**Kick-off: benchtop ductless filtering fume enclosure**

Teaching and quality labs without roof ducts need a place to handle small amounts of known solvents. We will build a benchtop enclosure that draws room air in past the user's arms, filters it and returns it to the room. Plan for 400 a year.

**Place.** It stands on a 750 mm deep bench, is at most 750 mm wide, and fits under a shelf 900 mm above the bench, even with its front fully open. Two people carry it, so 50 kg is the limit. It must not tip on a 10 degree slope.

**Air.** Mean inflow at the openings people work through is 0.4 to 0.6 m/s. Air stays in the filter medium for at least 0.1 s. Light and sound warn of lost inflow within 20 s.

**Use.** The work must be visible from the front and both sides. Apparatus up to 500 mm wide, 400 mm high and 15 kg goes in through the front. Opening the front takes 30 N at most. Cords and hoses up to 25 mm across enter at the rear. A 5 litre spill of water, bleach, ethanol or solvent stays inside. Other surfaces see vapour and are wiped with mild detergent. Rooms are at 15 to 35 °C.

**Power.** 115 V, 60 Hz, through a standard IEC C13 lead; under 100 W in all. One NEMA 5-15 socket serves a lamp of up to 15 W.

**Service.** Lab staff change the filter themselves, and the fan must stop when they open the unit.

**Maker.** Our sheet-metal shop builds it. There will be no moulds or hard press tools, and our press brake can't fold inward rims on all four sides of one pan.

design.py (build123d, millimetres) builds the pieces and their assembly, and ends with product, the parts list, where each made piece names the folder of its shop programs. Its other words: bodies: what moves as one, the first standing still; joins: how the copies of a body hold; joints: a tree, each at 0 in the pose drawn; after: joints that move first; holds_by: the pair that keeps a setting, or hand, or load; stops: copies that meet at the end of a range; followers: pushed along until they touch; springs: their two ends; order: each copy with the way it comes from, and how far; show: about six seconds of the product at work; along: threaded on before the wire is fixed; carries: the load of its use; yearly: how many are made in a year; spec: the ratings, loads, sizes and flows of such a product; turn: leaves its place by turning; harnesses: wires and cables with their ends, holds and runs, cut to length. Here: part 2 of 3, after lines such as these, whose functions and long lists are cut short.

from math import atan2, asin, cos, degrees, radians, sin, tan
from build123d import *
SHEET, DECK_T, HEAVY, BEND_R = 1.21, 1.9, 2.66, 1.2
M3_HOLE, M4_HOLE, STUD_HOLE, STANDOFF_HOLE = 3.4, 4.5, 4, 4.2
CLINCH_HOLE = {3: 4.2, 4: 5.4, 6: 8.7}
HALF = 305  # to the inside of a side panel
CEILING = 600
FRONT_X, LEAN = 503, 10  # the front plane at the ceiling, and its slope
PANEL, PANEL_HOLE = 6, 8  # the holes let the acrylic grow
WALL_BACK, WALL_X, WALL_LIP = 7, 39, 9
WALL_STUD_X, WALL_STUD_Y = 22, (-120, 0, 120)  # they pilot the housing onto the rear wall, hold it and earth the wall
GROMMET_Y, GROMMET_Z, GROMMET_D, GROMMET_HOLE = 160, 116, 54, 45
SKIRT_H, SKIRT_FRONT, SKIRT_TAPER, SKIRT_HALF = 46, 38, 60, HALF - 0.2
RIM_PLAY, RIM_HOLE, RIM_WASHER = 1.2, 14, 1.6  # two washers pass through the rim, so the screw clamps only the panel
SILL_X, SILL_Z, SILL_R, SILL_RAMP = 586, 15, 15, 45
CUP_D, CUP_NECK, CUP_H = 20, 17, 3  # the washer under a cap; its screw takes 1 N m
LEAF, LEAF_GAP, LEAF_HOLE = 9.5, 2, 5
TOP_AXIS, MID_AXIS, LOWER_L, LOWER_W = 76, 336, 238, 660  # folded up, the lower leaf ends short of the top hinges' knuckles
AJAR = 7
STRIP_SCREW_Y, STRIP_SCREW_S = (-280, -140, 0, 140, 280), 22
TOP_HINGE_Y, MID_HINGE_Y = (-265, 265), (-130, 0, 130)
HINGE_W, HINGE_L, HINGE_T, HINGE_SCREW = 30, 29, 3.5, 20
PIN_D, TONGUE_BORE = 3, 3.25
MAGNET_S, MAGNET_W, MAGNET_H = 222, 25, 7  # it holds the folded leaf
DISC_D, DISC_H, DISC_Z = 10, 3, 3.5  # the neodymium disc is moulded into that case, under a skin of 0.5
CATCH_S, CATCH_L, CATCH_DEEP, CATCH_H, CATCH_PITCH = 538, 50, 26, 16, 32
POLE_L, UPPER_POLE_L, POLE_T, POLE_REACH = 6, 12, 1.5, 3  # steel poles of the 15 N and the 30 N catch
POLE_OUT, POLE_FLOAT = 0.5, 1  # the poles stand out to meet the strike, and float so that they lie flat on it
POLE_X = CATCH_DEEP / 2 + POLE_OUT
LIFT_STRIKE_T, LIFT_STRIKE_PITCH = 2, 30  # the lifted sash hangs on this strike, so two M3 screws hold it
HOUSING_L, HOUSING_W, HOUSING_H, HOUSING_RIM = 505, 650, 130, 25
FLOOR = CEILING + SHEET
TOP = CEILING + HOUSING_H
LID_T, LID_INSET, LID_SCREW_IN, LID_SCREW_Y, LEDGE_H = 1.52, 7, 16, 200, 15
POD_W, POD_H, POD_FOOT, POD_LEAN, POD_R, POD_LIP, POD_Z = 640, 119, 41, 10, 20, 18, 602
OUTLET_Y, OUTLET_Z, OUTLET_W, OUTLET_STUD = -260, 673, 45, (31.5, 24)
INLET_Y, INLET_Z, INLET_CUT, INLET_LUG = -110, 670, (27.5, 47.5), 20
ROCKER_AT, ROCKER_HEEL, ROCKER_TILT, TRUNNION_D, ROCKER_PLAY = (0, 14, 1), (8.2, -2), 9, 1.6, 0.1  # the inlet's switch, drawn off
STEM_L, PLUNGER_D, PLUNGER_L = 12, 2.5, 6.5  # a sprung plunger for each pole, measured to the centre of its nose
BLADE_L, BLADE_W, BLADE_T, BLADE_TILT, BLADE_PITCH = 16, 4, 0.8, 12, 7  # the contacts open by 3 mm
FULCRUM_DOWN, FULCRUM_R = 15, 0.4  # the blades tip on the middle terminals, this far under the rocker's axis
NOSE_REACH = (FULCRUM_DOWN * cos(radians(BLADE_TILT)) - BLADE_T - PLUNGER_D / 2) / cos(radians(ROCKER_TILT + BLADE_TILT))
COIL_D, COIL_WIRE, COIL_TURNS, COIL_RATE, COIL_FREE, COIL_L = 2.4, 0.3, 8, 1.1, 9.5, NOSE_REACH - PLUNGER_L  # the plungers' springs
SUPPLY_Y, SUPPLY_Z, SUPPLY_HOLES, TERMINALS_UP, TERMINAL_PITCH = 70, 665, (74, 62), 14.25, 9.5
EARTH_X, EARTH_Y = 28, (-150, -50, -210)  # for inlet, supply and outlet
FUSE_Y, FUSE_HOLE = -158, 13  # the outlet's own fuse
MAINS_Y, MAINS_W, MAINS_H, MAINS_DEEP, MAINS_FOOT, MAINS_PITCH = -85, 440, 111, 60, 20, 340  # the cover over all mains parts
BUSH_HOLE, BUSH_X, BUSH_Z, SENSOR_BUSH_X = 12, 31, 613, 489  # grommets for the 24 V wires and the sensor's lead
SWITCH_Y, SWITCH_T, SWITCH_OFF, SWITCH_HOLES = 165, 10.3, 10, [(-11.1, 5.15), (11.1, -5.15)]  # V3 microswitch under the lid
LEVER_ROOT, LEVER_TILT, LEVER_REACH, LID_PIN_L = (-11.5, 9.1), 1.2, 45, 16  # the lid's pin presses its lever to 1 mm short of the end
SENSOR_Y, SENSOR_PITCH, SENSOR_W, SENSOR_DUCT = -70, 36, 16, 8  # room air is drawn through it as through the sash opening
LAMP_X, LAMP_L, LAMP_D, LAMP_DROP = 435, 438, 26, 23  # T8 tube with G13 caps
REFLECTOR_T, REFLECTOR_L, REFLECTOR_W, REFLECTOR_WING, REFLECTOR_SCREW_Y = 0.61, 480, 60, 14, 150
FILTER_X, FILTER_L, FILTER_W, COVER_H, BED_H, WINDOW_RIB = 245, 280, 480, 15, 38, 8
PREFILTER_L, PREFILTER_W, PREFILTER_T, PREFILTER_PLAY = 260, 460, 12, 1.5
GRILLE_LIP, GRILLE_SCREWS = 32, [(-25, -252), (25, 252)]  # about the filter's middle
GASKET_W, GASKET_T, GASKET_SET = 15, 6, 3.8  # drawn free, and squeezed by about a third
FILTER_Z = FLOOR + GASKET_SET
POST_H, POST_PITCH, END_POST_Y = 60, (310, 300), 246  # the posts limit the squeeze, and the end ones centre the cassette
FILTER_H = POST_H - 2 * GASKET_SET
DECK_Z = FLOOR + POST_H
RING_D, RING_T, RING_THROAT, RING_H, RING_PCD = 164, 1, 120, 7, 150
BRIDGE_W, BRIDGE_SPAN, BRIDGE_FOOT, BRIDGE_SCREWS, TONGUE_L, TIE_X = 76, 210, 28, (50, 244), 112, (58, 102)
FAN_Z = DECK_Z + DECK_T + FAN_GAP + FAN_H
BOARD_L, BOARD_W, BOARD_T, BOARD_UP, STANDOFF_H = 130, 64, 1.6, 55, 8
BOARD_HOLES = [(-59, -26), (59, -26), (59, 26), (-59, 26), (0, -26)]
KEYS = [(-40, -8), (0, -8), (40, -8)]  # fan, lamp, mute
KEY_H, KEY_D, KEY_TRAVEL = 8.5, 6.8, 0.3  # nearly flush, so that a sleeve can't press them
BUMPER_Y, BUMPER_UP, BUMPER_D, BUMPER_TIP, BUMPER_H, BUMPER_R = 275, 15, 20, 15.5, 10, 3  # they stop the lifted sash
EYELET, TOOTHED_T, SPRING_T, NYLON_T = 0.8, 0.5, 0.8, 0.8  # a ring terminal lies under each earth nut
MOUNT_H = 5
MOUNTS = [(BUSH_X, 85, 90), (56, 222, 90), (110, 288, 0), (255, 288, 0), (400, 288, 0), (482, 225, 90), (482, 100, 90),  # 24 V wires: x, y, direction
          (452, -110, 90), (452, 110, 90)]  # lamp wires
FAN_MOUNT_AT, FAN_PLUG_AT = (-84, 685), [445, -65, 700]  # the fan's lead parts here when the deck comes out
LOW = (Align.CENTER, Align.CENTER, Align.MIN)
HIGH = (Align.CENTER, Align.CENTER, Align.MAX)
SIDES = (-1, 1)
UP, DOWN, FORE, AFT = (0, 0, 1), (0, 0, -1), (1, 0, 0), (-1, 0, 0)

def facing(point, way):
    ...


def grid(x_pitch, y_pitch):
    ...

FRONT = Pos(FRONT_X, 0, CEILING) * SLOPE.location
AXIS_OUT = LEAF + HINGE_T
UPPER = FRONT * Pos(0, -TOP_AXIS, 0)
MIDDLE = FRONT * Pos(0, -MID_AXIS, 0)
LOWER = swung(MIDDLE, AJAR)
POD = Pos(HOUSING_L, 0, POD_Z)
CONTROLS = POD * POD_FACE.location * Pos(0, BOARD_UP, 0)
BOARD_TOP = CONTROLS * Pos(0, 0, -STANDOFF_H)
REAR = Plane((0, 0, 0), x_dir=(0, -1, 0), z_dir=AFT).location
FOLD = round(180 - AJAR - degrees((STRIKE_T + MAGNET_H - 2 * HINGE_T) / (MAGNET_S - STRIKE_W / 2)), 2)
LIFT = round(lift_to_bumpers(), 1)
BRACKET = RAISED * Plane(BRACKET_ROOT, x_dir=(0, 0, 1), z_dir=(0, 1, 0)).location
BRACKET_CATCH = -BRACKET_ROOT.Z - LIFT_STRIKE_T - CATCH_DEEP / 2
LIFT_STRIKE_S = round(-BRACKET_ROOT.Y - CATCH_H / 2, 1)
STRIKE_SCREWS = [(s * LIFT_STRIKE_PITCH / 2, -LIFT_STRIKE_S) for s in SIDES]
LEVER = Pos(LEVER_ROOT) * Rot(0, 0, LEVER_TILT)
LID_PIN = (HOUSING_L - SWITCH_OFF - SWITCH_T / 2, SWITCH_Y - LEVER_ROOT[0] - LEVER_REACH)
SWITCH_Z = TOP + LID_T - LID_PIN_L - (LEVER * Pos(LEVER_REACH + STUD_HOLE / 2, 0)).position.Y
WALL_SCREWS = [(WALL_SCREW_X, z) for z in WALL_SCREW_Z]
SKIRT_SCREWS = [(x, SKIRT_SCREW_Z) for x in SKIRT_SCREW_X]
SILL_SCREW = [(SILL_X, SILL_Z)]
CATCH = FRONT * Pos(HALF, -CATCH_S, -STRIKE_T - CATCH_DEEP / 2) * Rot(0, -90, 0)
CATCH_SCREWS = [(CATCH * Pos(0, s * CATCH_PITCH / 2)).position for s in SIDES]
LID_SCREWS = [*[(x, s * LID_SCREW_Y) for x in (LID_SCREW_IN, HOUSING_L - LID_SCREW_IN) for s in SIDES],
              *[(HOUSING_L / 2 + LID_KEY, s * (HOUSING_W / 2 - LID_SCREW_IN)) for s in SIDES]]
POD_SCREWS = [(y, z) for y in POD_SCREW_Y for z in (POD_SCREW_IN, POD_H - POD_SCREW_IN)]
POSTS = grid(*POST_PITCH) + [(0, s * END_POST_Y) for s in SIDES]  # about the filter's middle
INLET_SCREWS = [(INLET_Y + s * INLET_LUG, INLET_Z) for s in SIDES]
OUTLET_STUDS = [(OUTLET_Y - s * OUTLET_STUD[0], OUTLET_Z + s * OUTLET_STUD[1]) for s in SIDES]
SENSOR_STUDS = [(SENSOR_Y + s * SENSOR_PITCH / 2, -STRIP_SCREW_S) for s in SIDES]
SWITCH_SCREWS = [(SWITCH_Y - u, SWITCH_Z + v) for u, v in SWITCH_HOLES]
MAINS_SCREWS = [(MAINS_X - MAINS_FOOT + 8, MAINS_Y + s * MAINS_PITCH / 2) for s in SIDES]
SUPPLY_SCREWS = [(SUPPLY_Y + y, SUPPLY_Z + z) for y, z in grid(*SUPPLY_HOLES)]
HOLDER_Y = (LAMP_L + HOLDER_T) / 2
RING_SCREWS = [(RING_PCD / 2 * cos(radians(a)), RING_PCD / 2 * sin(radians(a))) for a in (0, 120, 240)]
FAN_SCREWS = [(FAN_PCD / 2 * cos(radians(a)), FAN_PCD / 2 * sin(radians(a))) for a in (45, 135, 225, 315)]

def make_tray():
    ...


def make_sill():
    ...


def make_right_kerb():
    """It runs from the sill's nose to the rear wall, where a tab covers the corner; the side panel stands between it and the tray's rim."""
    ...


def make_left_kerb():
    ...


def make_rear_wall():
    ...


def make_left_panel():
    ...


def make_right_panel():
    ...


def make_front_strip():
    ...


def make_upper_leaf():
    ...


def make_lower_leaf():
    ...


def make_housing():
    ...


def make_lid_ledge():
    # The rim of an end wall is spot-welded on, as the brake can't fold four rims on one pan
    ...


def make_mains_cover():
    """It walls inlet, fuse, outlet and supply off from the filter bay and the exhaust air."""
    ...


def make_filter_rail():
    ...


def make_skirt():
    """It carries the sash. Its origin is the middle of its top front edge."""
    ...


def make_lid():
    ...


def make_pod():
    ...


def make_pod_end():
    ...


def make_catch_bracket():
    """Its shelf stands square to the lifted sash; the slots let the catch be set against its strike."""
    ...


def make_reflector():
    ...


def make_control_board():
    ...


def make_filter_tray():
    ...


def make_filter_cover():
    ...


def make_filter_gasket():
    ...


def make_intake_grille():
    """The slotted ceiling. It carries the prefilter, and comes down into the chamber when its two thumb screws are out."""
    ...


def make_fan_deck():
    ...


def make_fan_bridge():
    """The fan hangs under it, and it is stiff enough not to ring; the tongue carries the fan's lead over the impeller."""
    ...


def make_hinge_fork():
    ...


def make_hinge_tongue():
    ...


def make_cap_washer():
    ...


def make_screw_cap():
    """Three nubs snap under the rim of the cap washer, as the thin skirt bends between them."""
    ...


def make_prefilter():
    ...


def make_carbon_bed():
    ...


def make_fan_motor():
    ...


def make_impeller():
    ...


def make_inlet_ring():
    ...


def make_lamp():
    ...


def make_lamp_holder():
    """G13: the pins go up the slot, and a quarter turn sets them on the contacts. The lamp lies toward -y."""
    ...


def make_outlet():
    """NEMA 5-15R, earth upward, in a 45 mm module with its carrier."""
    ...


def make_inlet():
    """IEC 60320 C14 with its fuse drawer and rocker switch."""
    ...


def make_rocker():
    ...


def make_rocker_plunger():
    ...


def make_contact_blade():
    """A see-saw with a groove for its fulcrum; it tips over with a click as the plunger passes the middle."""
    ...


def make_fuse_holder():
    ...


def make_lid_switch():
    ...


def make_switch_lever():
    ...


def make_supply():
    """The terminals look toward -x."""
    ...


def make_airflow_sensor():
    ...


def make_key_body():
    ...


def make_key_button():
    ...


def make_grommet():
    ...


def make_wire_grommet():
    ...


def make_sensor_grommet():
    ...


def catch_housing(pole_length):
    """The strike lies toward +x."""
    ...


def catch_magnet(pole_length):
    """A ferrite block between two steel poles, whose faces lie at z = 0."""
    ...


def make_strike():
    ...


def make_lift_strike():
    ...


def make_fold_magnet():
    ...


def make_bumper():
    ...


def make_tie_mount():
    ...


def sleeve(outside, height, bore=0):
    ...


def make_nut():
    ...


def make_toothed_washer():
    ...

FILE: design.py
def make_spring_washer():
    with BuildPart() as washer:
        add(sleeve(6.2, SPRING_T, 3.1))
        with Locations((2.3, 0)):
            Box(3, 0.3, 4, rotation=(30, 0, 0), mode=Mode.SUBTRACT)
    return washer.part


def make_thumb_screw():
    with BuildPart() as screw:
        with Locations((0, 0, 6)):
            Cylinder(8, 3.5, align=LOW)  # the knurl is drawn smooth
        chamfer(screw.edges().filter_by(GeomType.CIRCLE), 0.4)
        Cylinder(4, 6, align=LOW)
        Cylinder(2, 8, align=HIGH)
    return screw.part


def make_clamp_post():
    with BuildPart() as post:
        Cylinder(4.13, POST_H, align=LOW)
        chamfer(post.edges().filter_by(GeomType.CIRCLE), 0.56)
        with BuildSketch():
            RegularPolygon(3.5, 6, major_radius=False, rotation=30)
        extrude(amount=POST_H, mode=Mode.INTERSECT)
        with Locations((0, 0, 0), (0, 0, POST_H - 10)):
            Cylinder(2, 10, align=LOW, mode=Mode.SUBTRACT)
    return post.part


def button_screw(d, length):
    head, height, key = {3: (5.7, 1.65, 2), 4: (7.6, 2.2, 2.5), 6: (10.5, 3.3, 4)}[d]
    with BuildPart() as screw:
        Cylinder(head / 2, height, align=LOW)
        fillet(screw.edges().group_by(Axis.Z)[-1], 0.8 * height)
        Cylinder(d / 2, length, align=HIGH)
        with BuildSketch(Plane.XY.offset(height)):
            RegularPolygon(key / 2, 6, major_radius=False)
        extrude(amount=-0.6 * height, mode=Mode.SUBTRACT)
    return screw.part


def countersunk_screw(d, length):
    head, key = 1.12 * d, {3: 2, 4: 2.5}[d]
    with BuildPart() as screw:
        Cone(d / 2, head, head - d / 2, align=HIGH)
        Cylinder(d / 2, length, align=HIGH)
        with BuildSketch():
            RegularPolygon(key / 2, 6, major_radius=False)
        extrude(amount=-0.45 * d, mode=Mode.SUBTRACT)
    return screw.part


def clinch_nut(d):
    body, height = {3: (6.3, 1.5), 4: (7.9, 2), 6: (11, 4)}[d]
    with BuildPart() as nut:
        Cylinder(body / 2, height, align=LOW)
        Cylinder(CLINCH_HOLE[d] / 2, 0.9, align=HIGH)
        Hole(d / 2)
    return nut.part


# ---------------------------------------------------------------- where the copies stand
def through_sides(groups, way):
    """Places on the left, then on the right, looking out (1) or in (-1); a group is points (x, z) and their distance from the middle."""
    return [Plane((x, s * y, z), x_dir=DOWN, z_dir=(0, s * way, 0)).location for s in SIDES for points, y in groups for x, z in points]


FLIP = Rot(180, 0, 0)
FILTER = Pos(FILTER_X, 0, FILTER_Z)
DECK = Pos(FILTER_X, 0, DECK_Z)
FAN = Pos(FILTER_X, 0, FAN_Z)
INLET = Pos(0, INLET_Y, INLET_Z) * REAR
PIVOT = INLET * Pos(ROCKER_AT)
ROCKER = PIVOT * Rot(0, -ROCKER_TILT, 0)
BORES = [ROCKER * Pos(0, s * BLADE_PITCH / 2) for s in SIDES]
BLADES = [PIVOT * Pos(0, s * BLADE_PITCH / 2, -FULCRUM_DOWN) * Rot(0, BLADE_TILT, 0) for s in SIDES]
OUTLET = Pos(0, OUTLET_Y, OUTLET_Z) * REAR
SUPPLY = Pos(SHEET, SUPPLY_Y, SUPPLY_Z) * Plane.YZ.location
FUSE = Pos(0, FUSE_Y, INLET_Z) * REAR
SWITCH = Pos(HOUSING_L - SWITCH_OFF, SWITCH_Y, SWITCH_Z) * REAR
SENSOR = FRONT * Pos(SENSOR_Y, -STRIP_SCREW_S, -HEAVY) * FLIP
TIE_MOUNTS = [Pos(x, y, FLOOR) * Rot(0, 0, turn) for x, y, turn in MOUNTS] + [Pos(HOUSING_L - SHEET, *FAN_MOUNT_AT) * REAR]
BRACKET_SCREWS = [BRACKET * Pos(BRACKET_CATCH, s * CATCH_PITCH / 2, -DECK_T) * FLIP for s in SIDES]
UPPER_CATCH = BRACKET * Pos(BRACKET_CATCH, 0)
POLES, UPPER_POLES = [catch * Pos(POLE_X, 0, CATCH_H / 2) * Plane.YZ.location for catch in (CATCH, UPPER_CATCH)]
HOLDER_Z = CEILING - REFLECTOR_T

PANEL_CAPS = through_sides([(WALL_SCREWS + SKIRT_SCREWS, HALF + PANEL)], 1)
SILL_CAPS = through_sides([(SILL_SCREW, HALF + PANEL + 2 * RIM_WASHER)], 1)
PANEL_NUTS = through_sides([(WALL_SCREWS, HALF - SHEET), (SKIRT_SCREWS, SKIRT_HALF - HEAVY)], -1) + through_sides([(SILL_SCREW, HALF - SHEET)], -1)
FORKS = [frame * Pos(y, 0, LEAF) for frame, ys in ((UPPER, TOP_HINGE_Y), (MIDDLE, MID_HINGE_Y)) for y in ys]
TONGUES = [frame * Pos(y, 0, LEAF) * Rot(0, 0, 180) for frame, ys in ((UPPER, TOP_HINGE_Y), (LOWER, MID_HINGE_Y)) for y in ys]
STRIP_SCREWS = [FRONT * Pos(y, -STRIP_SCREW_S) for y in STRIP_SCREW_Y]
NYLON_WASHERS = [p * Pos(0, 0, LEAF) for p in STRIP_SCREWS] + [facing(p + (0, PANEL, 0), (0, 1, 0)) for p in CATCH_SCREWS]
DECK_NUTS = [DECK * Pos(at) * FLIP for at in RING_SCREWS + grid(*BRIDGE_SCREWS)]

if __name__ == "__main__":
    m3x4, m3x5, m3x16, m6x16, m6x20 = [button_screw(*size) for size in ((3, 4), (3, 5), (3, 16), (6, 16), (6, 20))]
    m4x6, m4x8, m4x10, m4x16 = [button_screw(4, length) for length in (6, 8, 10, 16)]
    clinch3, clinch4, clinch6, nut = clinch_nut(3), clinch_nut(4), clinch_nut(6), make_nut()
    stud8, stud10, standoff, post = sleeve(4, 8), sleeve(4, 10), sleeve(STANDOFF_HOLE, STANDOFF_H, 3), make_clamp_post()
    washer, rim_washer, toothed, spring_washer = sleeve(9, NYLON_T, 4.3), sleeve(12, RIM_WASHER, 6.4), make_toothed_washer(), make_spring_washer()
    cap, cap_washer, fork, tongue = make_screw_cap(), make_cap_washer(), make_hinge_fork(), make_hinge_tongue()
    hinge_screw, inlet_screw, round_nut, pin = countersunk_screw(4, 20), countersunk_screw(3, 6), sleeve(18, 7, 4), sleeve(PIN_D, HINGE_W)
    pod_end, ledge, rail = make_pod_end(), make_lid_ledge(), make_filter_rail()
    gasket, grommet, wire_grommet, bumper = make_filter_gasket(), make_grommet(), make_wire_grommet(), make_bumper()
    strike, thumb_screw, switch_standoff = make_strike(), make_thumb_screw(), sleeve(STANDOFF_HOLE, SWITCH_OFF, 3)
    holder, key_body, key_button, mount = make_lamp_holder(), make_key_body(), make_key_button(), make_tie_mount()
    strike_screw = countersunk_screw(3, 10)
    coil, plunger, blade = sleeve(COIL_D, COIL_L, COIL_D - 2 * COIL_WIRE), make_rocker_plunger(), make_contact_blade()
    upright = Rot(90, 0, 0)
    assembly = Compound(children=[
        Pos() * make_tray(),  # Tray-1
        Pos(SILL_X, 0, SILL_Z) * make_sill(),  # Sill-1
        Pos(SILL_X, -HALF, SILL_Z) * upright * make_left_kerb(),  # Left kerb-1
        Pos(SILL_X, HALF, SILL_Z) * upright * make_right_kerb(),  # Right kerb-1
        Pos() * make_rear_wall(),  # Rear wall-1
        *[Pos(WALL_STUD_X, y, FLOOR) * FLIP * stud8 for y in WALL_STUD_Y],  # Wall stud
        *[Pos(WALL_STUD_X, y, CEILING - SHEET) * FLIP * toothed for y in WALL_STUD_Y],  # Wall lock washer
        *[Pos(WALL_STUD_X, y, CEILING - SHEET - TOOTHED_T) * FLIP * nut for y in WALL_STUD_Y],  # Wall nut
        *[facing((WALL_X - SHEET / 2, s * GROMMET_Y, GROMMET_Z), FORE) * grommet for s in SIDES],  # Grommet
        Pos(0, -HALF, 0) * upright * make_left_panel(),  # Left panel-1
        Pos(0, HALF + PANEL, 0) * upright * make_right_panel(),  # Right panel-1
        *[p * clinch6 for p in PANEL_NUTS],  # Panel nut
        *[p * Pos(0, 0, -n * RIM_WASHER) * rim_washer for p in SILL_CAPS for n in (2, 1)],  # Rim washer
        *[p * cap_washer for p in PANEL_CAPS + SILL_CAPS],  # Cap washer
        *[p * Pos(0, 0, CUP_H) * m6x16 for p in PANEL_CAPS],  # Panel screw
        *[p * Pos(0, 0, CUP_H) * m6x20 for p in SILL_CAPS],  # Sill screw
        *[p * cap for p in PANEL_CAPS + SILL_CAPS],  # Screw cap
        CATCH * catch_housing(POLE_L),  # Magnetic catch-1
        POLES * catch_magnet(POLE_L),  # Catch magnet-1

        FRONT * make_front_strip(),  # Front strip-1
        UPPER * make_upper_leaf(),  # Upper leaf-1
        LOWER * make_lower_leaf(),  # Lower leaf-1
        *[p * fork for p in FORKS],  # Hinge fork
        *[p * tongue for p in TONGUES],  # Hinge tongue
        *[p * facing((-HINGE_W / 2, 0, HINGE_T), FORE) * pin for p in FORKS],  # Hinge pin
        *[p * Pos(0, HINGE_SCREW, HINGE_T - 0.07) * hinge_screw for p in FORKS + TONGUES],  # Hinge screw
        *[p * Pos(0, HINGE_SCREW, -LEAF) * FLIP * round_nut for p in FORKS + TONGUES],  # Hinge nut
        LOWER * Pos(0, -MAGNET_S, LEAF) * make_fold_magnet(),  # Fold magnet-1
        LOWER * Pos(0, -MAGNET_S, LEAF + DISC_Z) * sleeve(DISC_D, DISC_H),  # Fold magnet disc-1
        LOWER * Pos(0, -MAGNET_S, 0) * FLIP * round_nut,  # Buffer nut-1
        LOWER * Pos(HALF - CATCH_H / 2, MID_AXIS - CATCH_S, 0) * Rot(0, 0, 90) * strike,  # Strike-1
        MIDDLE * Pos(0, MAGNET_S, LEAF) * FLIP * strike,  # Strike-2
        LOWER * Pos(0, -LIFT_STRIKE_S) * FLIP * make_lift_strike(),  # Lift strike-1
        *[LOWER * Pos(*at, 0.04 - LIFT_STRIKE_T) * FLIP * strike_screw for at in STRIKE_SCREWS],  # Strike screw
        *[p * Pos(0, 0, -HEAVY) * FLIP * clinch4 for p in STRIP_SCREWS],  # Strip nut
        *[p * washer for p in NYLON_WASHERS],  # Nylon washer
        *[p * Pos(0, 0, NYLON_T) * m4x16 for p in NYLON_WASHERS],  # Acrylic screw

        Pos() * make_housing(),  # Housing-1
        Pos(FRONT_X, 0, CEILING) * make_skirt(),  # Skirt-1
        *[Pos(x, 0, TOP) * Rot(0, 0, turn) * ledge for x, turn in ((SHEET, 0), (HOUSING_L - SHEET, 180))],  # Lid ledge
        *[Pos(FILTER_X, 0, FLOOR) * Rot(0, 0, turn) * rail for turn in (0, 180)],  # Filter rail
        Pos(0, 0, TOP) * make_lid(),  # Lid-1
        Pos(*LID_PIN, TOP + LID_T) * FLIP * sleeve(4, LID_PIN_L),  # Lid stud-1
        *[Pos(x, y, TOP - SHEET) * FLIP * clinch4 for x, y in LID_SCREWS],  # Lid nut
        *[Pos(x, y, TOP + LID_T) * toothed for x, y in LID_SCREWS],  # Lid lock washer
        *[Pos(x, y, TOP + LID_T + TOOTHED_T) * m4x6 for x, y in LID_SCREWS],  # Lid screw
        Pos(LAMP_X, 0, CEILING) * make_reflector(),  # Reflector-1
        *[Pos(LAMP_X, s * REFLECTOR_SCREW_Y, FLOOR) * clinch4 for s in SIDES],  # Reflector nut
        *[Pos(LAMP_X, s * REFLECTOR_SCREW_Y, HOLDER_Z) * FLIP * m4x6 for s in SIDES],  # Reflector screw
        *[Pos(LAMP_X, s * HOLDER_Y, HOLDER_Z) * Rot(0, 0, 90 - 90 * s) * holder for s in SIDES],  # Lamp holder
        Pos(LAMP_X, 0, HOLDER_Z - LAMP_DROP) * make_lamp(),  # Lamp-1
        OUTLET * make_outlet(),  # Outlet-1
        *[facing((0, y, z), FORE) * stud10 for y, z in OUTLET_STUDS],  # Outlet stud
        *[facing((SHEET + 3, y, z), FORE) * nut for y, z in OUTLET_STUDS],  # Outlet nut
        INLET * make_inlet(),  # Mains inlet-1
        ROCKER * make_rocker(),  # Mains rocker-1
        *[p * Pos(0, 0, -COIL_L) * coil for p in BORES],  # Rocker spring
        *[p * Pos(0, 0, -NOSE_REACH) * plunger for p in BORES],  # Rocker plunger
        *[p * blade for p in BLADES],  # Contact blade
        *[facing((SHEET, y, z), FORE) * clinch3 for y, z in INLET_SCREWS],  # Inlet nut
        *[facing((-2.96, y, z), AFT) * inlet_screw for y, z in INLET_SCREWS],  # Inlet screw
        FUSE * make_fuse_holder(),  # Outlet fuse-1
        SUPPLY * make_supply(),  # Power supply-1
        *[facing((0, y, z), AFT) * spring_washer for y, z in SUPPLY_SCREWS],  # Supply lock washer
        *[facing((-SPRING_T, y, z), AFT) * m3x4 for y, z in SUPPLY_SCREWS],  # Supply screw
        *[Pos(EARTH_X, y, CEILING) * stud8 for y in EARTH_Y],  # Earth stud
        *[Pos(EARTH_X, y, FLOOR + EYELET) * toothed for y in EARTH_Y],  # Earth lock washer
        *[Pos(EARTH_X, y, FLOOR + EYELET + TOOTHED_T) * nut for y in EARTH_Y],  # Earth nut
        Pos() * make_mains_cover(),  # Mains cover-1
        *[Pos(x, y, FLOOR + SHEET) * clinch4 for x, y in MAINS_SCREWS],  # Cover nut
        *[Pos(x, y, CEILING) * FLIP * toothed for x, y in MAINS_SCREWS],  # Cover lock washer
        *[Pos(x, y, CEILING - TOOTHED_T) * FLIP * m4x6 for x, y in MAINS_SCREWS],  # Cover screw
        Pos(BUSH_X, MAINS_Y + (MAINS_W - SHEET) / 2, BUSH_Z) * upright * wire_grommet,  # Wire grommet-1
        Pos(SENSOR_BUSH_X, SENSOR_Y, CEILING + SHEET / 2) * make_sensor_grommet(),  # Sensor grommet-1
        SWITCH * make_lid_switch(),  # Lid switch-1
        SWITCH * LEVER * Pos(0, 0, SWITCH_T / 2) * make_switch_lever(),  # Lid switch lever-1
        *[facing((HOUSING_L, y, z), AFT) * switch_standoff for y, z in SWITCH_SCREWS],  # Switch standoff
        *[SWITCH * Pos(*at, SWITCH_T) * m3x16 for at in SWITCH_HOLES],  # Switch screw
        SENSOR * make_airflow_sensor(),  # Airflow sensor-1
        *[FRONT * Pos(at) * FLIP * stud10 for at in SENSOR_STUDS],  # Sensor stud
        *[FRONT * Pos(*at, -HEAVY - 3) * FLIP * nut for at in SENSOR_STUDS],  # Sensor nut
        *[p * mount for p in TIE_MOUNTS],  # Tie mount

        POD * make_pod(),  # Pod-1
        *[POD * Pos(0, s * (POD_W - SHEET) / 2, 0) * upright * pod_end for s in SIDES],  # Pod end
        *[POD * facing((SHEET, y, z), FORE) * clinch4 for y, z in POD_SCREWS],  # Pod nut
        *[POD * facing((-SHEET, y, z), AFT) * toothed for y, z in POD_SCREWS],  # Pod lock washer
        *[POD * facing((-SHEET - TOOTHED_T, y, z), AFT) * m4x6 for y, z in POD_SCREWS],  # Pod screw
        BRACKET * make_catch_bracket(),  # Catch bracket-1
        UPPER_CATCH * catch_housing(UPPER_POLE_L),  # Upper magnetic catch-1
        UPPER_POLES * catch_magnet(UPPER_POLE_L),  # Upper catch magnet-1
        *[p * toothed for p in BRACKET_SCREWS],  # Catch lock washer
        *[p * Pos(0, 0, TOOTHED_T) * m4x10 for p in BRACKET_SCREWS],  # Catch screw
        *[CONTROLS * Pos(s * BUMPER_Y, BUMPER_UP - BOARD_UP) * bumper for s in SIDES],  # Sash bumper
        *[CONTROLS * Pos(at) * FLIP * standoff for at in BOARD_HOLES],  # Board standoff
        BOARD_TOP * Pos(0, 0, -BOARD_T) * make_control_board(),  # Control board-1
        *[BOARD_TOP * Pos(*at, -BOARD_T) * FLIP * m3x5 for at in BOARD_HOLES],  # Board screw
        *[BOARD_TOP * Pos(at) * key_body for at in KEYS],  # Key switch
        *[BOARD_TOP * Pos(at) * key_button for at in KEYS],  # Key button

        Pos(FILTER_X, 0, CEILING) * make_prefilter(),  # Prefilter-1
        Pos(FILTER_X, 0, CEILING - PREFILTER_T - SHEET) * make_intake_grille(),  # Intake grille-1
        *[Pos(FILTER_X + x, y, FLOOR) * clinch4 for x, y in GRILLE_SCREWS],  # Grille nut
        *[Pos(FILTER_X + x, y, CEILING - SHEET) * FLIP * thumb_screw for x, y in GRILLE_SCREWS],  # Thumb screw
        FILTER * make_filter_tray(),  # Filter tray-1
        FILTER * Pos(0, 0, SHEET) * make_carbon_bed(),  # Carbon filter bed-1
        FILTER * Pos(0, 0, FILTER_H) * FLIP * make_filter_cover(),  # Filter cover-1
        *[FILTER * Pos(0, 0, z) * gasket for z in (-GASKET_SET / 2, FILTER_H + GASKET_SET / 2)],  # Filter gasket
        *[DECK * Pos(*at, -POST_H) * post for at in POSTS],  # Clamp post
        *[DECK * Pos(*at, -POST_H - SHEET) * FLIP * m4x8 for at in POSTS],  # Post screw, thread lock
        *[DECK * Pos(*at, DECK_T) * toothed for at in POSTS],  # Clamp lock washer
        *[DECK * Pos(*at, DECK_T + TOOTHED_T) * m4x10 for at in POSTS],  # Clamp screw
        DECK * make_fan_deck(),  # Fan deck-1
        *[p * clinch4 for p in DECK_NUTS],  # Deck nut
        DECK * Pos(0, 0, DECK_T) * make_inlet_ring(),  # Fan inlet ring-1
        *[DECK * Pos(*at, DECK_T + RING_T) * m4x6 for at in RING_SCREWS],  # Ring screw, thread lock
        FAN * make_fan_bridge(),  # Fan bridge-1
        *[DECK * Pos(*at, DECK_T + HEAVY) * m4x8 for at in grid(*BRIDGE_SCREWS)],  # Bridge screw, thread lock
        FAN * make_fan_motor(),  # Fan motor-1
        FAN * make_impeller(),  # Fan impeller-1
        *[FAN * Pos(*at, HEAVY) * m4x8 for at in FAN_SCREWS],  # Fan screw, thread lock
    ])


# ---------------------------------------------------------------- product
def xyz(place, *at):
    return [round(v, 2) for v in (place * Pos(*at)).position]


def toward(place, sign=1):
    """The way that the z of a place points."""
    return [round(sign * v, 4) for v in Plane(place).z_dir]


def copies(name, last, first=1):
    return [f"{name}-{n}" for n in range(first, last + 1)]


def put(names, way=UP, travel=30):
    return {"put": [names] if isinstance(names, str) else names, "from": list(way), "travel": travel}


def put_along(names, *path):
    return {"put": [names] if isinstance(names, str) else names, "path": [list(move) for move in path]}


def group(name, first, *steps):
    return {"group": name, "steps": [{"put": [first]}, *steps]}


def joined(names, to, how):
    return [[name, to, how] for name in names]


def made(folder, material, finish):
    return {"folder": folder, "material": material, "finish": finish}


def bought(name, material, finish, grams, **more):
    return {"bought": name, "material": material, "finish": finish, "grams": grams, **more}


def tapped(d, points, top, bottom, male=False):
    return [{"male": male, "d": d, "pitch": {3: 0.5, 4: 0.7}[d], "from": [*p, top], "to": [*p, bottom]} for p in points]


OUT, IN, LEFT, RIGHT = toward(FRONT), toward(FRONT, -1), (0, -1, 0), (0, 1, 0)
BEHIND = toward(CONTROLS, -1)
PAST_LEDGE = (0, 0, 20), (40, 0, 0), (0, 0, 140)

STEEL, WHITE, DARK = "steel DC01", "#eef0f3 paint", "#10131f paint"
FAN_UNIT = "backward-curved EC fan 175 x 55, 24 V 34 W, 3100 rpm, PWM input, 125 m3/h at 260 Pa"
INLET_UNIT = ("mains entry module: IEC C14 inlet, fuse T2A 5 x 20, pre-wired, screwed, two-pole rocker switch 5 N"
              f" (its springs: wire {COIL_WIRE}, outer {COIL_D}, free length {COIL_FREE}, {COIL_TURNS} active coils, {COIL_RATE} N/mm)")
KEY_UNIT = "sealed key switch 12 x 12, 8.5 high, 5 N"
HINGE_UNIT = "plastic butt hinge 30 x 58, white acetal with a stainless pin, countersunk for M4"
SWITCH_UNIT = "lever microswitch V3, long lever 50 mm, normally open, 10 A, tabs 4.8"
CATCH_UNIT, UPPER_CATCH_UNIT = [f"magnetic catch 50 x 26 x 16, floating poles, {pull} N, two M4 inserts" for pull in (15, 30)]
MAGNET_UNIT = "plastic-cased magnet 25 x 25 x 7 with M4 stud, 12 N"
KERBS = ["Left kerb-1", "Right kerb-1"]
KEY_NAMES = ["fan key", "lamp key", "mute key"]
TOOTHED = "toothed lock washer M4, DIN 6798 A, 4.3 x 8 x 0.5"
LEAF_GRIP, SASH_GRIP = [xyz(LOWER, LOWER_W / 2 - 8, -s, LEAF / 2) for s in (LOWER_L - 18, 15)]  # where the lower leaf overhangs the side
FOLD_CURVE = [[-AJAR, 0.6], [0.15 - AJAR, 15], [-6, 4], [0, 1.5], [30, 4], [73, 5.9], [120, 4], [167, 0], [FOLD - 1, -3], [FOLD, -12.5]]
LIFT_CURVE = [[0, 3], [40, 12], [80, 16], [120, 12], [LIFT - 7, 9], [LIFT - 1.5, 4], [LIFT - 0.2, -13], [LIFT, 8]]


def backward(curve):
    return [[at, -force] for at, force in reversed(curve)]


def on_both_sides(name, first, last):
    """The left copies of what goes with the panel screws, and the same on the right."""
    return [put(copies(name, last, first), LEFT), put(copies(name, last + 5, first + 5), RIGHT)]


def board_plug(ref):
    return {"board": "Control board-1", "ref": ref}


def terminals(on, by, out, pins):
    return {"on": on, "by": by, "out": list(out), "at": [round(sum(v) / len(pins), 2) for v in zip(*pins.values())], "pins": pins}


def earth_ring(n, out):
    return {"on": f"Earth stud-{n}", "by": "ring M4", "at": [EARTH_X, EARTH_Y[n - 1], FLOOR], "out": list(out), "row": list(UP)}


def tie(n, along):
    return {"tie": f"Tie mount-{n}", "at": xyz(TIE_MOUNTS[n - 1], 0, 0, MOUNT_H + 1.8), "along": list(along)}


def on_inlet(**pins):
    return terminals("Mains inlet-1", "spade 4.8", FORE, {pin: xyz(INLET, 0, y, -25) for pin, y in pins.items()})


def on_outlet(**pins):
    return terminals("Outlet-1", "ferrule", FORE, {pin: xyz(OUTLET, *at, -26) for pin, at in pins.items()})


def on_supply(**pins):
    return terminals("Power supply-1", "fork", LEFT, {pin: xyz(SUPPLY, -41, TERMINALS_UP + TERMINAL_PITCH * n, 17) for pin, n in pins.items()})


def earth_wire(name, end, ring, *run):
    return {"name": name, "after": "Supply screw-1", "ends": {"unit": end, "stud": ring}, "runs": [["unit", *run, "stud"]],
            "wires": [["PE", "unit.PE", "stud.1", "AWG18 green-yellow"]]}


def fan_wires(start, end):
    return [[net, f"{start}.{n}", f"{end}.{n}", f"AWG22 {colour}", amps] for n, (net, colour, amps) in enumerate((("+24V", "red", 1.5), ("GND", "blue", 1.5), ("FAN_PWM", "yellow", 0.01)), 1)]


product = {
    "name": "Benchtop ductless filtering fume enclosure",
    "yearly": 400,
    "pieces": {
        "Tray": made("tray", STEEL, WHITE),
        "Sill": made("sill", STEEL, WHITE),
        "Left kerb": made("left_kerb", STEEL, WHITE),
        "Right kerb": made("right_kerb", STEEL, WHITE),
        "Rear wall": made("rear_wall", STEEL, WHITE),
        "Left panel": made("left_panel", "acrylic", "clear"),
        "Right panel": made("right_panel", "acrylic", "clear"),
        "Front strip": made("front_strip", "acrylic", "clear"),
        "Upper leaf": made("upper_leaf", "acrylic", "clear"),
        "Lower leaf": made("lower_leaf", "acrylic", "clear"),
        "Housing": made("housing", STEEL, DARK),
        "Skirt": made("skirt", STEEL, DARK),
        "Lid ledge": made("lid_ledge", STEEL, DARK),
        "Filter rail": made("filter_rail", STEEL, DARK),
        "Lid": made("lid", STEEL, DARK),
        "Reflector": made("reflector", "aluminium 1050-H14", "aluminium"),
        "Pod": made("pod", STEEL, WHITE),
        "Pod end": made("pod_end", STEEL, WHITE),
        "Control board": made("control_board", "FR4", "green plastic"),
        "Catch bracket": made("catch_bracket", STEEL, WHITE),
        "Mains cover": made("mains_cover", "galvanised steel DX51D", "zinc steel"),
        "Intake grille": made("intake_grille", STEEL, DARK),
        "Filter tray": made("filter_tray", "galvanised steel DX51D", "zinc steel"),
        "Filter cover": made("filter_cover", "galvanised steel DX51D", "zinc steel"),
        "Filter gasket": made("filter_gasket", "foam", "black foam"),
        "Fan deck": made("fan_deck", "galvanised steel DX51D", "zinc steel"),
        "Fan bridge": made("fan_bridge", "galvanised steel DX51D", "zinc steel"),

        "Prefilter": bought("G3 prefilter pad of lofted polyester fleece, 260 x 460 x 12, porous, 25 Pa at 1.5 m/s", "polyester fleece", "white felt", 30),
        "Carbon filter bed": bought("bonded activated carbon filter medium in scrim, 272 x 472 x 38, porous", "activated carbon", "black felt", 2350),
        "Fan motor": bought(FAN_UNIT, "aluminium", "aluminium", 420, threads=tapped(4, FAN_SCREWS, 0, -10)),
        "Fan impeller": bought(FAN_UNIT, "pa6", "black plastic", 310),
        "Fan inlet ring": bought("inlet ring for a 175 impeller", "galvanised steel", "zinc steel", 88),
        "Lamp": bought("LED tube T8 26 x 438, G13, 24 V 7 W", "pc", "white plastic", 90),
        "Lamp holder": bought("lamp holder G13, snap-in, with lead", "pc", "white plastic", 9),
        "Outlet": bought("panel outlet NEMA 5-15R, 45 mm module, 125 V", "pc", "#f4f0e6 plastic", 45),
        "Mains inlet": bought(INLET_UNIT, "pa6", "black plastic", 28),
        "Mains rocker": bought(INLET_UNIT, "pc", "red plastic", 2),
        "Rocker spring": bought(INLET_UNIT, "spring steel", "steel", 0.04),
        "Rocker plunger": bought(INLET_UNIT, "pa6", "white plastic", 0.04),
        "Contact blade": bought(INLET_UNIT, "brass", "silver", 0.4),
        "Power supply": bought("enclosed power supply 85-264 V to 24 V, 50 W, 99 x 82 x 30", "aluminium", "aluminium", 230, threads=tapped(3, grid(*SUPPLY_HOLES), 0, 2)),
        "Outlet fuse": bought("touch-proof panel fuse holder, snap-in, with fuse F0.5A 5 x 20", "pbt", "black plastic", 6),
        "Lid switch": bought(SWITCH_UNIT, "pbt", "black plastic", 6),
        "Lid switch lever": bought(SWITCH_UNIT, "stainless steel 304", "stainless steel", 0.9),
        "Airflow sensor": bought("through-wall thermal airflow sensor 0 to 1 m/s, 5 V, potted, with leads", "pbt", "black plastic", 7),
        "Key switch": bought(KEY_UNIT, "pa6", "black plastic", 0.85),
        "Key button": bought(KEY_UNIT, "pom", "grey plastic", 0.4),
        "Grommet": bought("membrane grommet for a 45 mm hole", "rubber EPDM", "black rubber", 13),
        "Wire grommet": bought("rubber grommet for a 12 mm hole, 12 x 8, 1.2 mm panel", "rubber EPDM", "black rubber", 0.9),
        "Sensor grommet": bought("rubber grommet, blind, for a 12 mm hole, 12 x 8, 1.2 mm panel", "rubber EPDM", "black rubber", 1),
        **{name: bought(unit, "abs", "white plastic", 20, threads=tapped(4, [(0, s * CATCH_PITCH / 2) for s in SIDES], 0, 12))
           for name, unit in (("Magnetic catch", CATCH_UNIT), ("Upper magnetic catch", UPPER_CATCH_UNIT))},
        "Catch magnet": bought(CATCH_UNIT, "ferrite magnet between mild steel poles", "zinc steel", 3.3),
        "Upper catch magnet": bought(UPPER_CATCH_UNIT, "ferrite magnet between mild steel poles", "zinc steel", 6.6),
        "Strike": bought("self-adhesive strike plate 40 x 12", "stainless steel 430", "stainless steel", 4.5),
        "Lift strike": bought("strike plate 40 x 12 x 2 with two countersunk holes", "stainless steel 430", "stainless steel", 7),
        "Fold magnet": bought(MAGNET_UNIT, "pa6", "grey plastic", 7, threads=tapped(4, [(0, 0)], 0, -16, male=True)),
        "Fold magnet disc": bought(MAGNET_UNIT, "neodymium magnet", "nickel", 1.8),
        "Sash bumper": bought("self-adhesive rubber foot 20 x 10", "rubber PU", "white rubber", 2.5),
        "Tie mount": bought("self-adhesive cable tie mount 19 x 19", "pa6", "white plastic", 0.8),
        "Hinge fork": bought(HINGE_UNIT, "pom", "white plastic", 4),
        "Hinge tongue": bought(HINGE_UNIT, "pom", "white plastic", 4),
        "Hinge pin": bought(HINGE_UNIT, "stainless steel 303", "stainless steel", 1.7),
        "Screw cap": bought("snap-on screw cover cap 22 x 10", "pp", "white plastic", 0.7),
        "Cap washer": bought("nylon washer for a snap-on cap, M6, 20 x 3", "pa6", "white plastic", 0.8),
        "Thumb screw": bought("knurled thumb screw M4 x 8, with collar, head 16 x 9.5", "stainless steel 303", "stainless steel", 8.4, threads=tapped(4, [(0, 0)], 0, -8, male=True)),
        # The brass inserts of these nuts are not drawn
        "Hinge nut": bought("round thumb nut M4, 18 x 7, nylon with a self-locking brass insert", "pa6", "#c9c9c6 plastic", 2, threads=tapped(4, [(0, 0)], 0, 7)),
        "Buffer nut": bought("round thumb nut M4, 18 x 7, black nylon with a self-locking brass insert", "pa6", "black plastic", 2, threads=tapped(4, [(0, 0)], 0, 7)),
        "Clamp post": bought("hexagon standoff M4 x 60, female-female, 7 across flats, brass", "brass", "brass", 20,
                             threads=tapped(4, [(0, 0)], 0, 10) + tapped(4, [(0, 0)], POST_H, POST_H - 10)),
        **{f"{name} lock washer": bought(TOOTHED, "zinc steel", "zinc steel", 0.12) for name in ("Earth", "Clamp", "Catch", "Lid", "Wall", "Pod", "Cover")},  # they bite through paint, and so earth what they hold
        "Supply lock washer": bought("spring lock washer M3, DIN 127 B, 3.1 x 6.2 x 0.8", "zinc steel", "zinc steel", 0.11),
        "Board standoff": {"bought": "STANDOFF M3x8"},
        "Switch standoff": {"bought": "STANDOFF M3x10"},
        "Nylon washer": {"bought": "NYLON M4"},
        "Rim washer": {"bought": "NYLON M6"},
        "Panel nut": {"bought": "CLINCH M6"},
        "Inlet nut": {"bought": "CLINCH M3"},
        **{name: {"bought": size, "finish": "stainless steel"} for size, names in {
            "ISO7380 M6x20": ["Sill screw"],
            "ISO7380 M6x16": ["Panel screw"],
            "ISO7380 M4x16": ["Acrylic screw"],
            "ISO7380 M4x10": ["Clamp screw", "Catch screw"],
            "ISO7380 M4x8": ["Post screw, thread lock", "Bridge screw, thread lock", "Fan screw, thread lock"],
            "ISO7380 M4x6": ["Lid screw", "Reflector screw", "Pod screw", "Cover screw", "Ring screw, thread lock"],
            "ISO7380 M3x16": ["Switch screw"],
            "ISO7380 M3x5": ["Board screw"],
            "ISO7380 M3x4": ["Supply screw"],
            "ISO10642 M4x20": ["Hinge screw"],
            "ISO10642 M3x10": ["Strike screw"],
            "ISO10642 M3x6": ["Inlet screw"]}.items() for name in names},
        **{f"{name} nut": {"bought": "CLINCH M4"} for name in ("Strip", "Lid", "Reflector", "Pod", "Deck", "Cover", "Grille")},
        **{f"{name} stud": {"bought": f"STUD M4x{length}"} for name, length in (("Wall", 8), ("Earth", 8), ("Outlet", 10), ("Sensor", 10), ("Lid", LID_PIN_L))},
        **{f"{name} nut": {"bought": "ISO4032 M4"} for name in ("Wall", "Outlet", "Earth", "Sensor")},
    },
    "bodies": {
        "frame": [],
        "upper leaf": ["Upper leaf-1", *copies("Hinge tongue", 2), *copies("Hinge fork", 5, 3), *copies("Hinge pin", 5, 3),
                       *copies("Hinge screw", 7, 3), *copies("Hinge nut", 7, 3), "Strike-2"],
        "lower leaf": ["Lower leaf-1", *copies("Hinge tongue", 5, 3), *copies("Hinge screw", 10, 8), *copies("Hinge nut", 10, 8),
                       "Fold magnet-1", "Fold magnet disc-1", "Buffer nut-1", "Strike-1", "Lift strike-1", *copies("Strike screw", 2)],
        "catch magnet": ["Catch magnet-1"],
        "upper catch magnet": ["Upper catch magnet-1"],
        "impeller": ["Fan impeller-1"],
        "rocker": ["Mains rocker-1", *copies("Rocker spring", 2)],
        **{f"plunger {n}": [f"Rocker plunger-{n}"] for n in (1, 2)},
        **{f"blade {n}": [f"Contact blade-{n}"] for n in (1, 2)},
        **{name: [button] for name, button in zip(KEY_NAMES, copies("Key button", 3))},
    },
    "joins": [
        ["Skirt-1", "Housing-1", "weld"],  # TIG, stitched
        # The pan's seams are laser-welded liquid-tight from inside, and tried with water before coating
        *joined(["Sill-1", "Rear wall-1", *KERBS], "Tray-1", "weld"),
        *joined(KERBS, "Sill-1", "weld"), *joined(KERBS, "Rear wall-1", "weld"),
        *joined(copies("Pod end", 2), "Pod-1", "weld"),  # TIG, ground flush
        *joined(copies("Lid ledge", 2) + copies("Filter rail", 2), "Housing-1", "weld"), ["Catch bracket-1", "Pod-1", "weld"],  # spot welds
        *joined(copies("Lid nut", 2), "Lid ledge-1", "press"), *joined(copies("Lid nut", 4, 3), "Lid ledge-2", "press"),
        ["Lid stud-1", "Lid-1", "press"], *joined(copies("Cover nut", 2), "Mains cover-1", "press"),
        *joined(copies("Panel nut", 3) + copies("Panel nut", 8, 6), "Rear wall-1", "press"),
        *joined(copies("Panel nut", 5, 4) + copies("Panel nut", 10, 9) + copies("Strip nut", 5) + copies("Sensor stud", 2), "Skirt-1", "press"),
        ["Panel nut-11", "Left kerb-1", "press"], ["Panel nut-12", "Right kerb-1", "press"],
        *joined(copies("Lid nut", 6, 5) + copies("Reflector nut", 2) + copies("Grille nut", 2) + copies("Inlet nut", 2), "Housing-1", "press"),
        *joined(copies("Outlet stud", 2) + copies("Earth stud", 3) + copies("Wall stud", 3) + copies("Switch standoff", 2), "Housing-1", "press"),
        *joined(copies("Pod nut", 6) + copies("Board standoff", 5), "Pod-1", "press"),
        *joined(copies("Deck nut", 7), "Fan deck-1", "press"),
        *[[f"Screw cap-{n}", f"Cap washer-{n}", "snap"] for n in range(1, 13)],
        *joined(copies("Grommet", 2), "Rear wall-1", "snap"),
        *joined([*copies("Lamp holder", 2), "Outlet fuse-1", "Sensor grommet-1"], "Housing-1", "snap"), ["Wire grommet-1", "Mains cover-1", "snap"],
        *joined(copies("Key switch", 3), "Control board-1", "solder"),
        *joined(copies("Tie mount", len(TIE_MOUNTS)), "Housing-1", "glue"),  # self-adhesive, as are bumpers, gaskets and the strikes that carry no weight
        *joined(copies("Sash bumper", 2), "Pod-1", "glue"),
        ["Strike-1", "Lower leaf-1", "glue"], ["Strike-2", "Upper leaf-1", "glue"],
        *joined(["Carbon filter bed-1", "Filter cover-1", "Filter gasket-1"], "Filter tray-1", "glue"),
        ["Filter gasket-2", "Filter cover-1", "glue"],
    ],
    "joints": [
        # The catch on the pod holds the lifted sash with 5 N m against 1.9 N m of weight
        # The sash can also be lifted by hand with its lower leaf straight, and then goes 6 degrees further
        {"name": "lift", "type": "hinge", "on": "frame", "moves": "upper leaf", "at": xyz(UPPER, 0, 0, AXIS_OUT), "axis": [0, -1, 0], "range": [0, LIFT], "after": {"fold": FOLD},
         "holds_by": ["Upper catch magnet-1", "Lift strike-1"]},
        # Shut, the magnetic catch holds the lower leaf; folded up, its own magnet does
        {"name": "fold", "type": "hinge", "on": "upper leaf", "moves": "lower leaf", "at": xyz(MIDDLE, 0, 0, AXIS_OUT), "axis": [0, -1, 0], "range": [-AJAR, FOLD], "holds_by": "posed"},
        *[{"name": name, "type": "slide", "on": "frame", "moves": name, "at": xyz(poles, 0, 0, -POLE_REACH), "axis": toward(poles, -1), "range": [0, POLE_FLOAT]}
          for name, poles in (("catch magnet", POLES), ("upper catch magnet", UPPER_POLES))],
        {"name": "fan", "type": "hinge", "on": "frame", "moves": "impeller", "at": xyz(FAN, 0, 0, -20), "axis": [0, 0, 1]},
        {"name": "power", "type": "hinge", "on": "frame", "moves": "rocker", "at": xyz(INLET, *ROCKER_AT), "axis": [0, 0, 1], "range": [0, 2 * ROCKER_TILT]},
        *[{"name": f"plunger {n}", "type": "slide", "on": "rocker", "moves": f"plunger {n}", "at": xyz(p, 0, 0, -STEM_L), "axis": toward(p), "range": [0, 1]} for n, p in enumerate(BORES, 1)],
        *[{"name": f"blade {n}", "type": "hinge", "on": "frame", "moves": f"blade {n}", "at": xyz(p, 0, 0, 0), "axis": [0, 0, -1], "range": [0, 2 * BLADE_TILT]} for n, p in enumerate(BLADES, 1)],
        *[{"name": name, "type": "slide", "on": "frame", "moves": name, "at": xyz(BOARD_TOP, *at, KEY_H), "axis": BEHIND, "range": [0, KEY_TRAVEL]} for name, at in zip(KEY_NAMES, KEYS)],
    ],
    "stops": [
        {"joint": "lift", "at": 0, "between": ["Upper leaf-1", "Left panel-1"]},
        {"joint": "lift", "at": LIFT, "between": ["Lower leaf-1", "Sash bumper-1"]},
        {"joint": "fold", "at": -AJAR, "between": ["Lower leaf-1", "Left panel-1"]},
        {"joint": "fold", "at": FOLD, "between": ["Fold magnet-1", "Strike-2"]},
    ],
    "followers": [
        # Its own pull draws each magnet toward its strike
        {"joint": "catch magnet", "between": ["Catch magnet-1", "Strike-1"], "toward": -1},
        {"joint": "upper catch magnet", "between": ["Upper catch magnet-1", "Lift strike-1"], "toward": -1},
        # Each greased plunger rides on its blade, and its spring tips the blade onto the contact once it has passed the fulcrum
        *[{"joint": f"plunger {n}", "between": [f"Rocker plunger-{n}", f"Contact blade-{n}"], "toward": -1} for n in (1, 2)],
        *[{"joint": f"blade {n}", "between": [f"Contact blade-{n}", f"Rocker plunger-{n}"], "toward": 1} for n in (1, 2)],
    ],
    "springs": [{"copy": f"Rocker spring-{n}", "from": ["rocker", xyz(p, 0, 0, 0)], "to": [f"plunger {n}", xyz(p, 0, 0, -COIL_L)]} for n, p in enumerate(BORES, 1)],
    "order": [
        group("left kerb", "Left kerb-1", put("Panel nut-11", RIGHT)),
        group("right kerb", "Right kerb-1", put("Panel nut-12", LEFT)),
        group("sill", "Sill-1", put("@left kerb", LEFT), put("@right kerb", RIGHT)),
        group("wall", "Rear wall-1", put_along(copies("Panel nut", 3), (0, 20, 0), (-40, 0, 0)), put_along(copies("Panel nut", 8, 6), (0, -20, 0), (-40, 0, 0))),
        group("right side", "Right panel-1", put(["Magnetic catch-1", "Catch magnet-1"], LEFT), put(copies("Nylon washer", 7, 6), RIGHT), put(copies("Acrylic screw", 7, 6), RIGHT)),
        group("skirt", "Skirt-1", put_along(copies("Panel nut", 5, 4), (0, 20, 0), (0, 0, -50)), put_along(copies("Panel nut", 10, 9), (0, -20, 0), (0, 0, -50)),
              put_along(copies("Strip nut", 5), [20 * v for v in IN], (0, 0, -50)), put(copies("Sensor stud", 2), OUT)),
        group("board", "Control board-1", put(copies("Key switch", 3) + copies("Key button", 3), toward(CONTROLS))),
        group("pod", "Pod-1", put("Catch bracket-1", toward(CONTROLS)), put("Pod end-1", LEFT), put("Pod end-2", RIGHT),
              put_along(copies("Pod nut", 6)[::2], (10, 0, 0), (0, 0, 30), (-40, 0, 0)), put_along(copies("Pod nut", 6)[1::2], (10, 0, 0), (0, 0, -30), (-40, 0, 0)),
              put(copies("Board standoff", 5), toward(CONTROLS)), put("@board", BEHIND, 80), put(copies("Board screw", 5), BEHIND, 80),
              put(copies("Sash bumper", 2), toward(CONTROLS)), put(["Upper magnetic catch-1", "Upper catch magnet-1"], toward(BRACKET)),
              *[put_along(copies(name, 2), toward(BRACKET, -14), (50, 0, -30)) for name in ("Catch lock washer", "Catch screw")]),
        group("mains cover", "Mains cover-1", put_along(copies("Cover nut", 2), (0, 0, 10), (-70, 0, 0)), put("Wire grommet-1", RIGHT)),
        group("head", "Housing-1", put(copies("Lid ledge", 2)), put(copies("Filter rail", 2), UP, 150),
              *[put_along(f"Lid nut-{n}", (0, 0, -10), (0.15 * (HOUSING_L / 2 - x), -0.15 * y, 0), (0, 0, 40)) for n, (x, y) in enumerate(LID_SCREWS, 1)],
              put_along(copies("Inlet nut", 2), (50, 0, 0), (0, 0, 100)), put(copies("Reflector nut", 2) + copies("Grille nut", 2), UP, 150),
              put(copies("Earth stud", 3), DOWN), put_along(copies("Wall stud", 3), *PAST_LEDGE), put(copies("Outlet stud", 2), AFT), put(copies("Switch standoff", 2), FORE),
              put("@skirt", DOWN, 60), put(copies("Clamp post", 6), UP, 150), put(copies("Post screw, thread lock", 6), DOWN, 80),
              put("Sensor grommet-1", DOWN, 80), put_along("Airflow sensor-1", [20 * v for v in IN], (0, 0, -50)), put_along(copies("Sensor nut", 2), [20 * v for v in IN], (0, 0, -50)),
              put("Reflector-1", DOWN, 80), put(copies("Reflector screw", 2), DOWN, 80), put(copies("Lamp holder", 2), DOWN, 80),
              {**put("Lamp-1", DOWN, 80), "turn": {"at": [LAMP_X, 0, HOLDER_Z - LAMP_DROP], "axis": [0, 1, 0], "angle": 90}},
              put_along("Tie mount-1", *PAST_LEDGE), put(copies("Tie mount", 5, 2) + copies("Tie mount", 9, 8), UP, 150),
              put_along(copies("Tie mount", 7, 6), (0, 0, 20), (-20, 0, 0), (0, 0, 140)), put_along("Tie mount-10", (-50, 0, 0), (0, 0, 100)),
              put_along("Outlet-1", (50, 0, 0), (0, 0, 120)), put_along(copies("Outlet nut", 2), (50, 0, 0), (0, 0, 120)),
              put(["Mains inlet-1", "Mains rocker-1", *copies("Rocker spring", 2), *copies("Rocker plunger", 2), *copies("Contact blade", 2), "Outlet fuse-1"], AFT, 50),
              put(copies("Inlet screw", 2), AFT),
              put_along("Power supply-1", (50, 0, 0), (0, 0, 140)), put(copies("Supply lock washer", 4), AFT), put(copies("Supply screw", 4), AFT),
              *[put_along(copies(name, 3), *PAST_LEDGE) for name in ("Earth lock washer", "Earth nut")],
              put_along(["Lid switch-1", "Lid switch lever-1"], (-50, 0, 0), (0, 0, 100)), put_along(copies("Switch screw", 2), (-50, 0, 0), (0, 0, 100)),
              put("@pod", FORE, 60), *[put_along(copies(name, 6), (-50, 0, 0), (0, 0, 140)) for name in ("Pod lock washer", "Pod screw")],
              put_along("@mains cover", (0, 0, 2), (23.5, 0, 0), (0, 8, 0), (0, 0, 140)), put(copies("Cover lock washer", 2), DOWN, 80), put(copies("Cover screw", 2), DOWN, 80)),
        group("sash", "Upper leaf-1", *[put([f"Hinge {part}-{n}" for part in ("fork", "tongue", "pin")], OUT) for n in range(1, 6)],
              put("Front strip-1", IN), put("Lower leaf-1", toward(LOWER, -1)),
              put(copies("Hinge screw", 7) + ["Strike-2"], OUT), put(copies("Hinge screw", 10, 8) + ["Fold magnet-1", "Fold magnet disc-1"], toward(LOWER)),
              put(copies("Hinge nut", 7), IN), put(copies("Hinge nut", 10, 8) + ["Buffer nut-1", "Strike-1", "Lift strike-1"], toward(LOWER, -1)),
              put(copies("Strike screw", 2), toward(LOWER, -1))),
        group("grille", "Intake grille-1", put("Prefilter-1")),
        group("cassette", "Filter tray-1", put("Carbon filter bed-1", UP, 70), put("Filter cover-1"), put("Filter gasket-1", DOWN), put("Filter gasket-2")),
        group("fan", "Fan bridge-1", put(["Fan motor-1", "Fan impeller-1"], DOWN, 80), put(copies("Fan screw, thread lock", 4))),
        group("deck", "Fan deck-1", put(copies("Deck nut", 7), DOWN), put("Fan inlet ring-1"), put(copies("Ring screw, thread lock", 3)),
              put("@fan", UP, 40), put(copies("Bridge screw, thread lock", 4), UP, 80)),
        group("lid", "Lid-1", put("Lid stud-1")),

        {"put": ["Tray-1"]}, put("@sill", UP, 40), put("@wall"), put(copies("Grommet", 2), FORE),
        put_along("Left panel-1", (0, 0, 30), (0, -30, 0)), put_along("@right side", (0, 0, 30), (0, 40, 0)),
        *[put(f"Rim washer-{n}", way) for n, way in enumerate((LEFT, LEFT, RIGHT, RIGHT), 1)],
        put("Cap washer-11", LEFT), put("Cap washer-12", RIGHT), put("Sill screw-1", LEFT), put("Sill screw-2", RIGHT),
        *on_both_sides("Cap washer", 1, 3), *on_both_sides("Panel screw", 1, 3),
        put("@head", UP, 70), *[put_along(copies(name, 3), (0, 0, -15), (-40, 0, 0)) for name in ("Wall lock washer", "Wall nut")],
        *on_both_sides("Cap washer", 4, 5), *on_both_sides("Panel screw", 4, 5),
        *on_both_sides("Screw cap", 1, 5), put("Screw cap-11", LEFT), put("Screw cap-12", RIGHT),
        put_along("@grille", (0, 0, -120), (500, 0, 0)), put_along(copies("Thumb screw", 2), (0, 0, -120), (400, 0, 0)),
        put("@sash", FORE, 150), put(copies("Nylon washer", 5), FORE, 150), put_along(copies("Acrylic screw", 5), [18 * v for v in OUT], (130, 0, 0)),
        put("@cassette", UP, 150), put("@deck", UP, 100), put(copies("Clamp lock washer", 6), UP, 100), put(copies("Clamp screw", 6), UP, 100),
        put("@lid"), put(copies("Lid lock washer", 6)), put(copies("Lid screw", 6)),
    ],
